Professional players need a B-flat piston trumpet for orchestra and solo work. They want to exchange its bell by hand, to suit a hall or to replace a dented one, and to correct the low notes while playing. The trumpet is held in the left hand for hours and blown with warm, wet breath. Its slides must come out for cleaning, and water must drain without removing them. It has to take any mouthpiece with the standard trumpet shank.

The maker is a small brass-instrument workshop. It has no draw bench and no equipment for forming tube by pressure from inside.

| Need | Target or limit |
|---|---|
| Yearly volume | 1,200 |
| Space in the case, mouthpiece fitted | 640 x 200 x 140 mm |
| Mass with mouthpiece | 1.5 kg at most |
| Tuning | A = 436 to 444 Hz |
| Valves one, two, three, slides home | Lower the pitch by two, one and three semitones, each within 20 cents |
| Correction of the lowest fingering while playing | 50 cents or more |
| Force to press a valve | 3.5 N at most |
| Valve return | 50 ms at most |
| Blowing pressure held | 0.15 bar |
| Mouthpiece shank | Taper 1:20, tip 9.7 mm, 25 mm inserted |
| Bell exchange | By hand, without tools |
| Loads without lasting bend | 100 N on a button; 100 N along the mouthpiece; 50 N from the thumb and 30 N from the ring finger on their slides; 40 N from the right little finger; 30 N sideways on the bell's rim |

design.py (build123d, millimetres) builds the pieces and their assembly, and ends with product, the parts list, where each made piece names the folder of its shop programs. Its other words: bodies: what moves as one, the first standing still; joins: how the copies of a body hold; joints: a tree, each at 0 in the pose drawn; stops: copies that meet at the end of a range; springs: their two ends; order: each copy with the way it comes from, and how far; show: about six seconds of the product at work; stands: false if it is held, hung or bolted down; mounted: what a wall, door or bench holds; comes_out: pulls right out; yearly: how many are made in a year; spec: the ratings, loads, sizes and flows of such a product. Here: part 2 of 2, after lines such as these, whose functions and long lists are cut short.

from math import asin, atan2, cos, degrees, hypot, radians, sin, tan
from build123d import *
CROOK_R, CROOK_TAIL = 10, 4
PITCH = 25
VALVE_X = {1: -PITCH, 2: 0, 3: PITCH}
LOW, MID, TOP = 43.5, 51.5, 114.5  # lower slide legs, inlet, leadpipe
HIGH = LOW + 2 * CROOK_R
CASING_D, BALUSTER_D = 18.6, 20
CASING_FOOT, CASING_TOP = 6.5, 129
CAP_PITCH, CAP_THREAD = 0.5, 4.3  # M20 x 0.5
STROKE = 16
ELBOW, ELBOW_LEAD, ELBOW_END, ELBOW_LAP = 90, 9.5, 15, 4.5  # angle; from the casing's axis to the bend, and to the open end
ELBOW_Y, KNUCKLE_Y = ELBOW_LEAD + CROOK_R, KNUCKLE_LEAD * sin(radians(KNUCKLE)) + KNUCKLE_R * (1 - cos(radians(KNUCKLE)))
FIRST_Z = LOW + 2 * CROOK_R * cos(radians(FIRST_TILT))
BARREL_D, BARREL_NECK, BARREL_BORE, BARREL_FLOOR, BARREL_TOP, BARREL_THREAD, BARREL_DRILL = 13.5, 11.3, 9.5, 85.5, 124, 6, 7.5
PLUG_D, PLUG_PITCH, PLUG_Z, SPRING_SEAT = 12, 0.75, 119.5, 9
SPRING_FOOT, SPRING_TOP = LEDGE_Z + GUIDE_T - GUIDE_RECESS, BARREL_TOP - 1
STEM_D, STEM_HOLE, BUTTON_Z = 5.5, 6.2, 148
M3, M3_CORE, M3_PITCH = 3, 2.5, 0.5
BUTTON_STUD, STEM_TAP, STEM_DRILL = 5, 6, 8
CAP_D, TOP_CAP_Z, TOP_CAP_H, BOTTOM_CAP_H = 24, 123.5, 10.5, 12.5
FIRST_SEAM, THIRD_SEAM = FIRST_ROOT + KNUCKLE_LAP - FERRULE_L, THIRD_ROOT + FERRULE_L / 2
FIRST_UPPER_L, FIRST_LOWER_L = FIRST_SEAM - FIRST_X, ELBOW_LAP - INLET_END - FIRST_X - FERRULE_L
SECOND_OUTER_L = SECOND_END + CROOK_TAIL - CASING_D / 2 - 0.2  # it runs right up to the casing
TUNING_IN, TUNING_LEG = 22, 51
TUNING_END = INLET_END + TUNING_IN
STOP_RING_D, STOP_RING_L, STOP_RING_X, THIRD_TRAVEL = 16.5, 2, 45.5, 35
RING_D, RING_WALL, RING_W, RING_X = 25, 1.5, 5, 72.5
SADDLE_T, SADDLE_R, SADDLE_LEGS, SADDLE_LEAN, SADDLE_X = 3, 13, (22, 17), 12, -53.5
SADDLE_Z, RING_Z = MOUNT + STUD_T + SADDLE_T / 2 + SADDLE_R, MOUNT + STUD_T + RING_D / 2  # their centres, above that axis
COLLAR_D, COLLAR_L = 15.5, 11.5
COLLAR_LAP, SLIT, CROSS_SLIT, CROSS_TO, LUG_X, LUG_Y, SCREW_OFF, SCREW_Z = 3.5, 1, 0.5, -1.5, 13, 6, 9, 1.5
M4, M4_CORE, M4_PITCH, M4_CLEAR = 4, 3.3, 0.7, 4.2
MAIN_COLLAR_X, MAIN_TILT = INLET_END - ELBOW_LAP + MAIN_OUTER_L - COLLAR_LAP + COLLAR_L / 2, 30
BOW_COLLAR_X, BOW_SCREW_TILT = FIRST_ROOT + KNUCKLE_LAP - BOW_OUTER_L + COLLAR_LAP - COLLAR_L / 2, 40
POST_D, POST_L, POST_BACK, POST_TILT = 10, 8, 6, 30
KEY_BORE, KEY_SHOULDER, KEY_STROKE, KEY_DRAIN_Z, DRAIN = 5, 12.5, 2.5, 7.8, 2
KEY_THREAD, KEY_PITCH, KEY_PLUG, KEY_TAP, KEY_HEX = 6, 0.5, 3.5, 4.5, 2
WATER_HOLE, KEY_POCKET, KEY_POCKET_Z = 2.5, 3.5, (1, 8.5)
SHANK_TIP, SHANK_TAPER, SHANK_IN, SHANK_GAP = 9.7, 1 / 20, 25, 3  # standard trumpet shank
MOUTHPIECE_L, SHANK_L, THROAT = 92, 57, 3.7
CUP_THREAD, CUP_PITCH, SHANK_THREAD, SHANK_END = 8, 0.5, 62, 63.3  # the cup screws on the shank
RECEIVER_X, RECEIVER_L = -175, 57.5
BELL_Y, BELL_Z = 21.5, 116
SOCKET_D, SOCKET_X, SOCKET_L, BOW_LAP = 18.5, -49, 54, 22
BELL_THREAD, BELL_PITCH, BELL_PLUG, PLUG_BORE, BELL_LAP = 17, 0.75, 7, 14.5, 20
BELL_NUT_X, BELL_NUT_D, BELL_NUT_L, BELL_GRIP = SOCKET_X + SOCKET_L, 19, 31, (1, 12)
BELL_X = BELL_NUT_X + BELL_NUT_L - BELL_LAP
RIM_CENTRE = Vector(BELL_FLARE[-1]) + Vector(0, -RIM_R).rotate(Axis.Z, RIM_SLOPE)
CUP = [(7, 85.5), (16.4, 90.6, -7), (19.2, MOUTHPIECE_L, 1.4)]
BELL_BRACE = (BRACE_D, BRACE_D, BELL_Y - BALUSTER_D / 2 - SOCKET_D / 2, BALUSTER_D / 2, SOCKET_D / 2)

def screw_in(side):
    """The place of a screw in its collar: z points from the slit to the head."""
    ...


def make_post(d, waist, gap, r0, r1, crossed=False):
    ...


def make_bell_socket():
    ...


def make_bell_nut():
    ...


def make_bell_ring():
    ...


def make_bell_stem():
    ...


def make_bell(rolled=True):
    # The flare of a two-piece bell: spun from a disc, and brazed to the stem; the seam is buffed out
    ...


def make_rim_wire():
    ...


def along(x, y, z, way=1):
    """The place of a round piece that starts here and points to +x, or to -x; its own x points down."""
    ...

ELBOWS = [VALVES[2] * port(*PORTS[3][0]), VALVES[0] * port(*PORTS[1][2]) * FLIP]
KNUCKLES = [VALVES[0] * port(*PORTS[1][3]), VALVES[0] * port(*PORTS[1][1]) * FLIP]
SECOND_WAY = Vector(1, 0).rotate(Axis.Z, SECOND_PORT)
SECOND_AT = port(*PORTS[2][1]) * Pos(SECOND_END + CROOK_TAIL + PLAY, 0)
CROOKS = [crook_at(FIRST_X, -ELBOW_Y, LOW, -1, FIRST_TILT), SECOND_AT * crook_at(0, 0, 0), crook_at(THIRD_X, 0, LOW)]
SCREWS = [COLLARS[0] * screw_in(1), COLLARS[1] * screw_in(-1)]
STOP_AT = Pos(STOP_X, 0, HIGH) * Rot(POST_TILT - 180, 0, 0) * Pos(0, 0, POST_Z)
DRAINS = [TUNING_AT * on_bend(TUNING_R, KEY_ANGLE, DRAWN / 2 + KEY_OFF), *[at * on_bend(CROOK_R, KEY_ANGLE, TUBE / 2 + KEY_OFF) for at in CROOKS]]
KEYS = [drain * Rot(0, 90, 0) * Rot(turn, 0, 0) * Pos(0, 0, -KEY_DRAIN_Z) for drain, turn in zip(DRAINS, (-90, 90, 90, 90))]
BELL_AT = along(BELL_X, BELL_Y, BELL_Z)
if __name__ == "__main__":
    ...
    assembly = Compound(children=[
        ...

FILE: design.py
        *[Pos(x, BALUSTER_D / 2, BELL_Z) * Rot(0, 90, 0) * Rot(-90, 0, 0) * make_post(*BELL_BRACE, crossed=True) for x in (-PITCH, 0)],  # Bell brace
        along(SOCKET_X, BELL_Y, BELL_Z) * make_bell_socket(),  # Bell socket-1
        along(BELL_NUT_X, BELL_Y, BELL_Z) * make_bell_nut(),  # Bell nut-1

        along(PITCH, BELL_Y, BELL_Z) * make_bell_ring(),  # Bell ring-1
        BELL_AT * make_bell_stem(),  # Bell stem-1
        BELL_AT * make_bell(),  # Bell-1
        BELL_AT * Pos(0, 0, RIM_CENTRE.Y) * make_rim_wire(),  # Rim wire-1
    ])

SOFT, FREE = "brass C260", "brass C360"
MADE = {
    (SOFT, "silver"): ["Link", "Elbow left half", "Elbow right half", "Knuckle", "Second knuckle", "Third knuckle", "Crook left half", "Crook right half",
                       "Ferrule", "First inner tube", "First leg", "First upper tube", "First lower tube", "Second outer tube",
                       "Third inner tube", "Third upper tube", "Third lower tube", "Third sleeve", "Main outer tube", "Bow outer tube",
                       "Tuning slide", "Tuning leg", "Leadpipe", "Finger hook", "Bow", "Bow taper", "Bow leg"],
    (FREE, "silver"): ["First casing", "Second casing", "Third casing", "Spacer", "Stem", "Pull knob", "Stop ring", "Stop post", "Stop screw", "Stay", "Saddle stud", "Ring stud",
                       "Finger ring", "Tuning collar", "Bow collar", "Thumb screw", "Bow screw", "Key nipple", "Crook nipple", "Key body", "Key cap", "Leadpipe brace",
                       "Receiver", "Mouthpiece shank", "Mouthpiece", "Bow ferrule", "Bell brace", "Bell socket", "Bell ring"],
    (FREE, "gold"): ["Top cap", "Bottom cap", "Button", "Bell nut"],
    (SOFT, "gold"): ["Bell stem", "Bell"],
    (SOFT, "brass"): ["Rim wire"],
    ("nickel silver", "nickel"): ["First piston", "Second piston", "Third piston"],
    ("nickel silver", "silver"): ["Thumb saddle", "Saddle foot", "Ring foot"],
    ("stainless steel 303", "stainless steel"): ["Key plunger"],
    ("stainless steel 304", "stainless steel"): ["Valve spring", "Key spring"],
    ("acetal (POM)", "white plastic"): ["Guide"],
    ("felt", "white felt"): ["Felt"],
    ("rubber NBR", "black rubber"): ["Pad"],
}
PIECES = {name: {"folder": name.lower().replace(" ", "_"), "material": material, "finish": finish} for (material, finish), names in MADE.items() for name in names}

PIECES["Bell"]["set"] = True  # its rim is rolled over the wire


def thread(piece, male, d, pitch, z0, z1, place=Pos()):
    start, end = (list((place * Pos(0, 0, z)).position) for z in (z0, z1))
    PIECES[piece].setdefault("threads", []).append({"male": male, "d": d, "pitch": pitch, "from": start, "to": end})


NTH = {1: "First", 2: "Second", 3: "Third"}
for nth in NTH.values():
    thread(f"{nth} casing", True, BALUSTER_D, CAP_PITCH, CASING_TOP, CASING_TOP - CAP_THREAD)
    thread(f"{nth} casing", True, BALUSTER_D, CAP_PITCH, CASING_FOOT, CASING_FOOT + CAP_THREAD)
    thread(f"{nth} piston", False, PLUG_D, PLUG_PITCH, BARREL_TOP, BARREL_TOP - BARREL_THREAD)
thread("Top cap", False, BALUSTER_D, CAP_PITCH, 0, CASING_TOP - TOP_CAP_Z)
thread("Bottom cap", False, BALUSTER_D, CAP_PITCH, BOTTOM_CAP_H, CASING_FOOT)
thread("Stem", True, PLUG_D, PLUG_PITCH, PLUG_Z, BARREL_TOP)
thread("Stem", False, M3, M3_PITCH, BUTTON_Z, BUTTON_Z - STEM_TAP)
thread("Button", True, M3, M3_PITCH, -BUTTON_STUD, 0)
for collar, screw, side in (("Tuning collar", "Thumb screw", 1), ("Bow collar", "Bow screw", -1)):
    thread(collar, False, M4, M4_PITCH, -SLIT / 2, -LUG_Y, screw_in(side))
    thread(screw, True, M4, M4_PITCH, -LUG_Y, LUG_Y / 2)
thread("Stop post", False, M4, M4_PITCH, 0, -POST_L)
thread("Stop screw", True, M4, M4_PITCH, -POST_L, 0)
thread("Mouthpiece", False, CUP_THREAD, CUP_PITCH, SHANK_L, SHANK_THREAD)
thread("Mouthpiece shank", True, CUP_THREAD, CUP_PITCH, SHANK_THREAD, SHANK_L)
thread("Key body", False, KEY_THREAD, KEY_PITCH, 0, KEY_TAP)
thread("Key cap", True, KEY_THREAD, KEY_PITCH, KEY_PLUG, 0)
thread("Bell socket", False, BELL_THREAD, BELL_PITCH, SOCKET_L, SOCKET_L - BELL_PLUG)
thread("Bell nut", True, BELL_THREAD, BELL_PITCH, -BELL_PLUG, 0)

X, Y, Z = Vector(1, 0, 0), Vector(0, 1, 0), Vector(0, 0, 1)
KEY_NAMES = {1: "main key", 2: "first key", 3: "second key", 4: "third key"}
KEY_SLIDES = ("tuning slide", "first slide", "second slide", "third slide")
NIPPLES = {1: "Key nipple-1", **{k + 1: f"Crook nipple-{k}" for k in NTH}}


def way(place, local=Z):
    """A direction of a placed piece, in the product."""
    return (place * Pos(local)).position - place.position


def put(copies, direction=None, travel=20):
    step = {"put": copies.split(", ")}
    return step if direction is None else {**step, "from": direction, "travel": travel}


def group(name, direction, travel, *steps):
    return [{"group": name, "steps": list(steps)}, put("@" + name, direction, travel)]


def soldered(first, *others):
    return [[first, other, "solder"] for other in ", ".join(others).split(", ")]


def key_steps(k):
    out = way(DRAINS[k - 1])
    return group(KEY_NAMES[k], out, 20, put(NIPPLES[k]), put(f"Key body-{k}", out))


def grip_steps(name, grip):
    return group(grip, Z, 20, put(f"{name} foot-1"), put(f"{name} stud-1", Z), put(f"{grip}-1", Z))


def slide(name, direction, travel, on="frame", at=(0, 0, 0), start=0, **more):
    return {"name": name, "type": "slide", "on": on, "moves": name, "at": at, "axis": direction, "range": [start, travel], **more}


CROOK_HALVES = [(f"Crook left half-{k}", f"Crook right half-{k}") for k in NTH]
ELBOW_HALVES = [(f"Elbow left half-{k}", f"Elbow right half-{k}") for k in (1, 2)]
LOCKS = [("tuning lock", "Thumb screw-1", "Tuning collar-1", SCREWS[0]), ("bow lock", "Bow screw-1", "Bow collar-1", SCREWS[1])]

product = {
    "name": "B-flat trumpet",
    "yearly": 1200,
    "pieces": PIECES,
    "stands": False,
    "mounted": ["First casing-1", "Second casing-1", "Third casing-1"],  # held by the left hand and fixed to nothing
    "bodies": {
        "frame": ["Second casing-1"],
        **{f"valve {k}": [f"{NTH[k]} piston-1", f"Stem-{k}", f"Felt-{k}", f"Button-{k}"] for k in NTH},
        "first slide": [*CROOK_HALVES[0], "First upper tube-1", "Ferrule-2", "First leg-1", "Saddle foot-1", "Saddle stud-1", "Thumb saddle-1",
                        "Crook nipple-1", "Key body-2", "Key cap-2"],
        "second slide": [*CROOK_HALVES[1], "Second outer tube-1", "Second outer tube-2", "Pull knob-1", "Crook nipple-2", "Key body-3", "Key cap-3"],
        "third slide": [*CROOK_HALVES[2], "Third upper tube-1", "Third sleeve-1", "Third inner tube-2", "Stop ring-1", "Stay-1", "Ring foot-1", "Ring stud-1", "Finger ring-1",
                        "Crook nipple-3", "Key body-4", "Key cap-4"],
        "tuning slide": ["Tuning slide-1", "Tuning leg-1", "Tuning leg-2", "Key nipple-1", "Key body-1", "Key cap-1"],
        "bow": ["Bow-1", "Bow taper-1", "Bow ferrule-1", "Bow leg-1"],
        **{name: [f"Key plunger-{k}"] for k, name in KEY_NAMES.items()},
        **{name: [screw] for name, screw, _, _ in LOCKS},
    },
    "joins": [
        # Brazed by torch with spelter, which melts 200 degrees above the silver braze that follows
        *[[*pair, "solder"] for pair in ELBOW_HALVES + CROOK_HALVES],
        *soldered("Bell stem-1", "Bell-1"),
        # Silver-brazed by torch
        *soldered("First casing-1", "Spacer-1, Spacer-2, Link-1, Knuckle-1, Knuckle-2, Leadpipe brace-1, Bell brace-1", *ELBOW_HALVES[1]),
        *soldered("Second casing-1", "Spacer-1, Spacer-2, Spacer-3, Spacer-4, Link-1, Link-2, Second knuckle-1, Second knuckle-2, Bell brace-2"),
        *soldered("Third casing-1", "Spacer-3, Spacer-4, Link-2, Third knuckle-1, Third knuckle-2, Leadpipe brace-2, Bell ring-1", *ELBOW_HALVES[0]),
        *soldered("Bell socket-1", "Bell brace-1, Bell brace-2"),
        *soldered("Tuning slide-1", "Tuning leg-1, Tuning leg-2"),
        *soldered("Bow-1", "Bow taper-1"),
        *soldered("Saddle stud-1", "Saddle foot-1, Thumb saddle-1"),
        *soldered("Ring stud-1", "Ring foot-1, Finger ring-1"),
        *soldered("Pull knob-1", CROOK_HALVES[1][1]),
        *[[NIPPLES[k], f"Key body-{k}", "solder"] for k in NIPPLES],
        # Soft-soldered, each slide in a jig that holds its legs parallel
        *soldered("Main outer tube-1", "Tuning collar-1", *ELBOW_HALVES[0]),
        *soldered("Bow outer tube-1", "Knuckle-1, Bow collar-1"),
        *soldered("First lower tube-1", *ELBOW_HALVES[1]),
        *soldered("First upper tube-1", "Saddle foot-1", *CROOK_HALVES[0]),
        *soldered("Ferrule-1", "Knuckle-2, First inner tube-1"),
        *soldered("Ferrule-2", "First leg-1", *CROOK_HALVES[0]),
        *soldered("Second outer tube-1", *CROOK_HALVES[1]),
        *soldered("Second outer tube-2", *CROOK_HALVES[1]),
        *soldered("Ferrule-3", "Third knuckle-2, Third inner tube-1"),
        *soldered("Third lower tube-1", "Third knuckle-1, Stop post-1"),
        *soldered("Third sleeve-1", "Third inner tube-2, Stay-1", *CROOK_HALVES[2]),
        *soldered("Third upper tube-1", "Stay-1, Stop ring-1, Ring foot-1", *CROOK_HALVES[2]),
        *soldered("Leadpipe-1", "Leadpipe brace-1, Leadpipe brace-2, Receiver-1, Finger hook-1"),
        *soldered("Bow ferrule-1", "Bow-1, Bow leg-1"),
        *soldered("Bell stem-1", "Bell nut-1"),
        *soldered("Bell-1", "Rim wire-1"),
        *soldered(NIPPLES[1], "Tuning slide-1"),
        *[join for k, halves in enumerate(CROOK_HALVES, 2) for join in soldered(NIPPLES[k], *halves)],
        *[[f"Pad-{k}", f"Top cap-{k}", "press"] for k in NTH],
        ["Mouthpiece shank-1", "Receiver-1", "press"],  # a self-holding taper that a hand pushes in and twists out
    ],
    "joints": [
        *[slide(f"valve {k}", -Z, STROKE, at=(VALVE_X[k], 0, HIGH)) for k in NTH],
        slide("first slide", -X, FIRST_LOWER_L - ELBOW_LAP, at=(FIRST_SEAM, -KNUCKLE_Y, FIRST_Z), comes_out=True),
        slide("second slide", SECOND_WAY, SECOND_OUTER_L - CROOK_TAIL, at=SECOND_AT.position, comes_out=True),
        slide("third slide", X, THIRD_TRAVEL, at=(RING_X, 0, HIGH)),  # with the stop screw taken out it also comes out
        slide("tuning slide", X, MAIN_COLLAR_X + COLLAR_L / 2 - TUNING_END, at=(MAIN_COLLAR_X, -ELBOW_Y, MID), start=-TUNING_IN, comes_out=True,
              after={"tuning lock": 90}, holds_by=["Tuning collar-1", "Tuning leg-1"]),
        slide("bow", -X, BOW_LAP, at=(BOW_COLLAR_X, KNUCKLE_Y, LOW), comes_out=True, after={"bow lock": 90}, holds_by=["Bow collar-1", "Bow leg-1"]),
        *[slide(KEY_NAMES[k], -way(at), KEY_STROKE, on=on, at=at.position) for k, at, on in zip(KEY_NAMES, KEYS, KEY_SLIDES)],
        *[{"name": name, "type": "screw", "on": "frame", "moves": name, "at": at.position, "axis": way(at), "pitch": M4_PITCH, "range": [0, 18 * 360], "comes_out": True} for name, _, _, at in LOCKS],
    ],
    "stops": [
        *[{"joint": f"valve {k}", "at": 0, "between": [f"Felt-{k}", f"Top cap-{k}"]} for k in NTH],
        *[{"joint": f"valve {k}", "at": STROKE, "between": [f"Button-{k}", f"Pad-{k}"]} for k in NTH],
        {"joint": "first slide", "at": 0, "between": ["First upper tube-1", "Ferrule-1"]},
        {"joint": "second slide", "at": 0, "between": [CROOK_HALVES[1][0], "Second knuckle-1"]},
        {"joint": "third slide", "at": 0, "between": ["Third upper tube-1", "Ferrule-3"]},
        {"joint": "third slide", "at": THIRD_TRAVEL, "between": ["Stop ring-1", "Stop screw-1"]},
        {"joint": "tuning slide", "at": -TUNING_IN, "between": ["Tuning leg-1", "Elbow left half-1"]},
        {"joint": "bow", "at": 0, "between": ["Bow taper-1", "Bell socket-1"]},
        *[{"joint": name, "at": 0, "between": [f"Key plunger-{k}", f"Key body-{k}"]} for k, name in KEY_NAMES.items()],
        *[{"joint": name, "at": KEY_STROKE, "between": [f"Key plunger-{k}", f"Key cap-{k}"]} for k, name in KEY_NAMES.items()],
        *[{"joint": name, "at": 0, "between": [screw, collar]} for name, screw, collar, _ in LOCKS],
    ],
    "springs": [
        *[{"copy": f"Valve spring-{k}", "from": ["frame", (x, 0, SPRING_FOOT)], "to": [f"valve {k}", (x, 0, SPRING_TOP)]} for k, x in VALVE_X.items()],
        *[{"copy": f"Key spring-{k}", "from": [on, (at * Pos(0, 0, KEY_POCKET_Z[0])).position], "to": [KEY_NAMES[k], (at * Pos(0, 0, KEY_POCKET_Z[1])).position]}
          for k, at, on in zip(KEY_NAMES, KEYS, KEY_SLIDES)],
    ],
    "order": [
        put("Second casing-1"),
        put("Spacer-1, Spacer-2, Link-1", -X), put("First casing-1", -X),
        put("Spacer-3, Spacer-4, Link-2", X), put("Third casing-1", X),
        *[step for (left, right), at in zip(ELBOW_HALVES, ELBOWS) for step in group(left.replace(" left half", ""), way(at, X), 12, put(left), put(right, -way(at)))],
        *[put(f"Knuckle-{k}", way(at, X), 12) for k, at in enumerate(KNUCKLES, 1)],
        put("Second knuckle-1, Second knuckle-2", SECOND_WAY),
        put("Third knuckle-1, Third knuckle-2", X),
        put("Leadpipe brace-1, Leadpipe brace-2", -Y), put("Bell brace-1, Bell brace-2, Bell ring-1", Y), put("Bell socket-1", Y),
        put("Ferrule-1, First lower tube-1, Bow outer tube-1", -X), put("First inner tube-1", -X),
        put("Ferrule-3, Third lower tube-1, Main outer tube-1", X), put("Third inner tube-1", X), put("Stop post-1", -way(STOP_AT, Y)),
        put("Bow collar-1", -X), put("Tuning collar-1", X),
        *group("leadpipe", -Y, 20, put("Leadpipe-1"), put("Receiver-1", -X), put("Finger hook-1", Z)),
        *group("first slide", -X, 60, put(CROOK_HALVES[0][0]), put(CROOK_HALVES[0][1], -way(CROOKS[0])), put("First upper tube-1, Ferrule-2", X), put("First leg-1", X),
               *grip_steps("Saddle", "Thumb saddle"), *key_steps(2)),
        *group("second slide", SECOND_WAY, 25, put(CROOK_HALVES[1][0]), put(CROOK_HALVES[1][1], -way(CROOKS[1])), put("Pull knob-1", -way(CROOKS[1])),
               put("Second outer tube-1, Second outer tube-2", -SECOND_WAY), *key_steps(3)),
        *group("third slide", X, 120, put(CROOK_HALVES[2][0]), put(CROOK_HALVES[2][1], Y), put("Third upper tube-1, Third sleeve-1", -X), put("Third inner tube-2", -X),
               put("Stay-1", -X, 30), put("Stop ring-1", -X), *grip_steps("Ring", "Finger ring"), *key_steps(4)),
        put("Stop screw-1", way(STOP_AT)),
        *group("tuning slide", X, 40, put("Tuning slide-1"), put("Tuning leg-1, Tuning leg-2", -X), *key_steps(1)),
        *group("bow", -X, 60, put("Bow-1"), put("Bow taper-1", X), put("Bow ferrule-1", X), put("Bow leg-1", X)),
        *group("bell", X, 35, put("Bell-1"), put("Bell stem-1", -X), put("Rim wire-1", -X, 340), put("Bell nut-1", -X, 25)),
        *[step for k in NTH for step in group(f"valve {k}", Z, 110, put(f"{NTH[k]} piston-1"), put(f"Guide-{k}", Y),
                                              put(f"Valve spring-{k}", Z, 35), put(f"Stem-{k}", Z), put(f"Felt-{k}", Z, 30))],
        *[put(f"{name}-1, {name}-2, {name}-3", Z, 30) for name in ("Top cap", "Pad", "Button")],
        put("Bottom cap-1, Bottom cap-2, Bottom cap-3", -Z),
        *[put(f"{name}-{k}", -way(at), 18) for k, at in zip(KEY_NAMES, KEYS) for name in ("Key plunger", "Key spring", "Key cap")],
        *[put(screw, way(at), 20) for _, screw, _, at in LOCKS],
        *group("mouthpiece", -X, 30, put("Mouthpiece shank-1"), put("Mouthpiece-1", -X)),
    ],
    "show": [
        {"move": {"valve 2": STROKE}, "seconds": 0.6},
        {"move": {"valve 2": 0, "valve 1": STROKE}, "seconds": 0.6},
        {"move": {"valve 2": STROKE, "first slide": 8}, "seconds": 0.6},
        {"move": {"valve 1": 0, "valve 3": STROKE, "first slide": 0}, "seconds": 0.6},
        {"move": {"valve 1": STROKE, "valve 2": 0, "third slide": 15}, "seconds": 0.7},
        {"move": {"valve 2": STROKE, "third slide": THIRD_TRAVEL}, "seconds": 0.9},
        {"move": {name: KEY_STROKE for name in KEY_NAMES.values()}, "seconds": 0.6},
        {"move": {name: 0 for name in ("valve 1", "valve 2", "valve 3", "third slide", *KEY_NAMES.values())}, "seconds": 1.2},
    ],

    "spec": {
        "size": [574, 126, 177],
        "grams": 1360,
        "work": [{"drive": f"valve {k}", "by": "finger", "out": f"valve {k}", "travel": STROKE} for k in NTH],
        "loads": [
            {"on": "Button-1", "newtons": 100, "way": -Z},
            {"on": "Mouthpiece-1", "newtons": 100, "way": X},
            {"on": "Thumb saddle-1", "newtons": 50, "way": X, "at": (SADDLE_X + SADDLE_R, -KNUCKLE_Y, FIRST_Z + SADDLE_Z)},
            {"on": "Finger ring-1", "newtons": 30, "way": X, "at": (RING_X + RING_D / 2, 0, HIGH + RING_Z)},
            {"on": "Finger hook-1", "newtons": 40, "way": -X},
            {"on": "Bell-1", "newtons": 30, "way": Y},
        ],
        # From the cup to the tail of the bell, with the valves up and down; the flare beyond is open to the room
        "flows": [{"of": "air", "bar": 0.15, "in": (RECEIVER_X + SHANK_IN - CUP[0][1] - 4, -ELBOW_Y, TOP), "out": (BELL_X + 4, BELL_Y, BELL_Z), "open": {f"valve {k}": down for k in NTH}, "bore": 3.5}
                  for down in (0, STROKE)],
    },
}
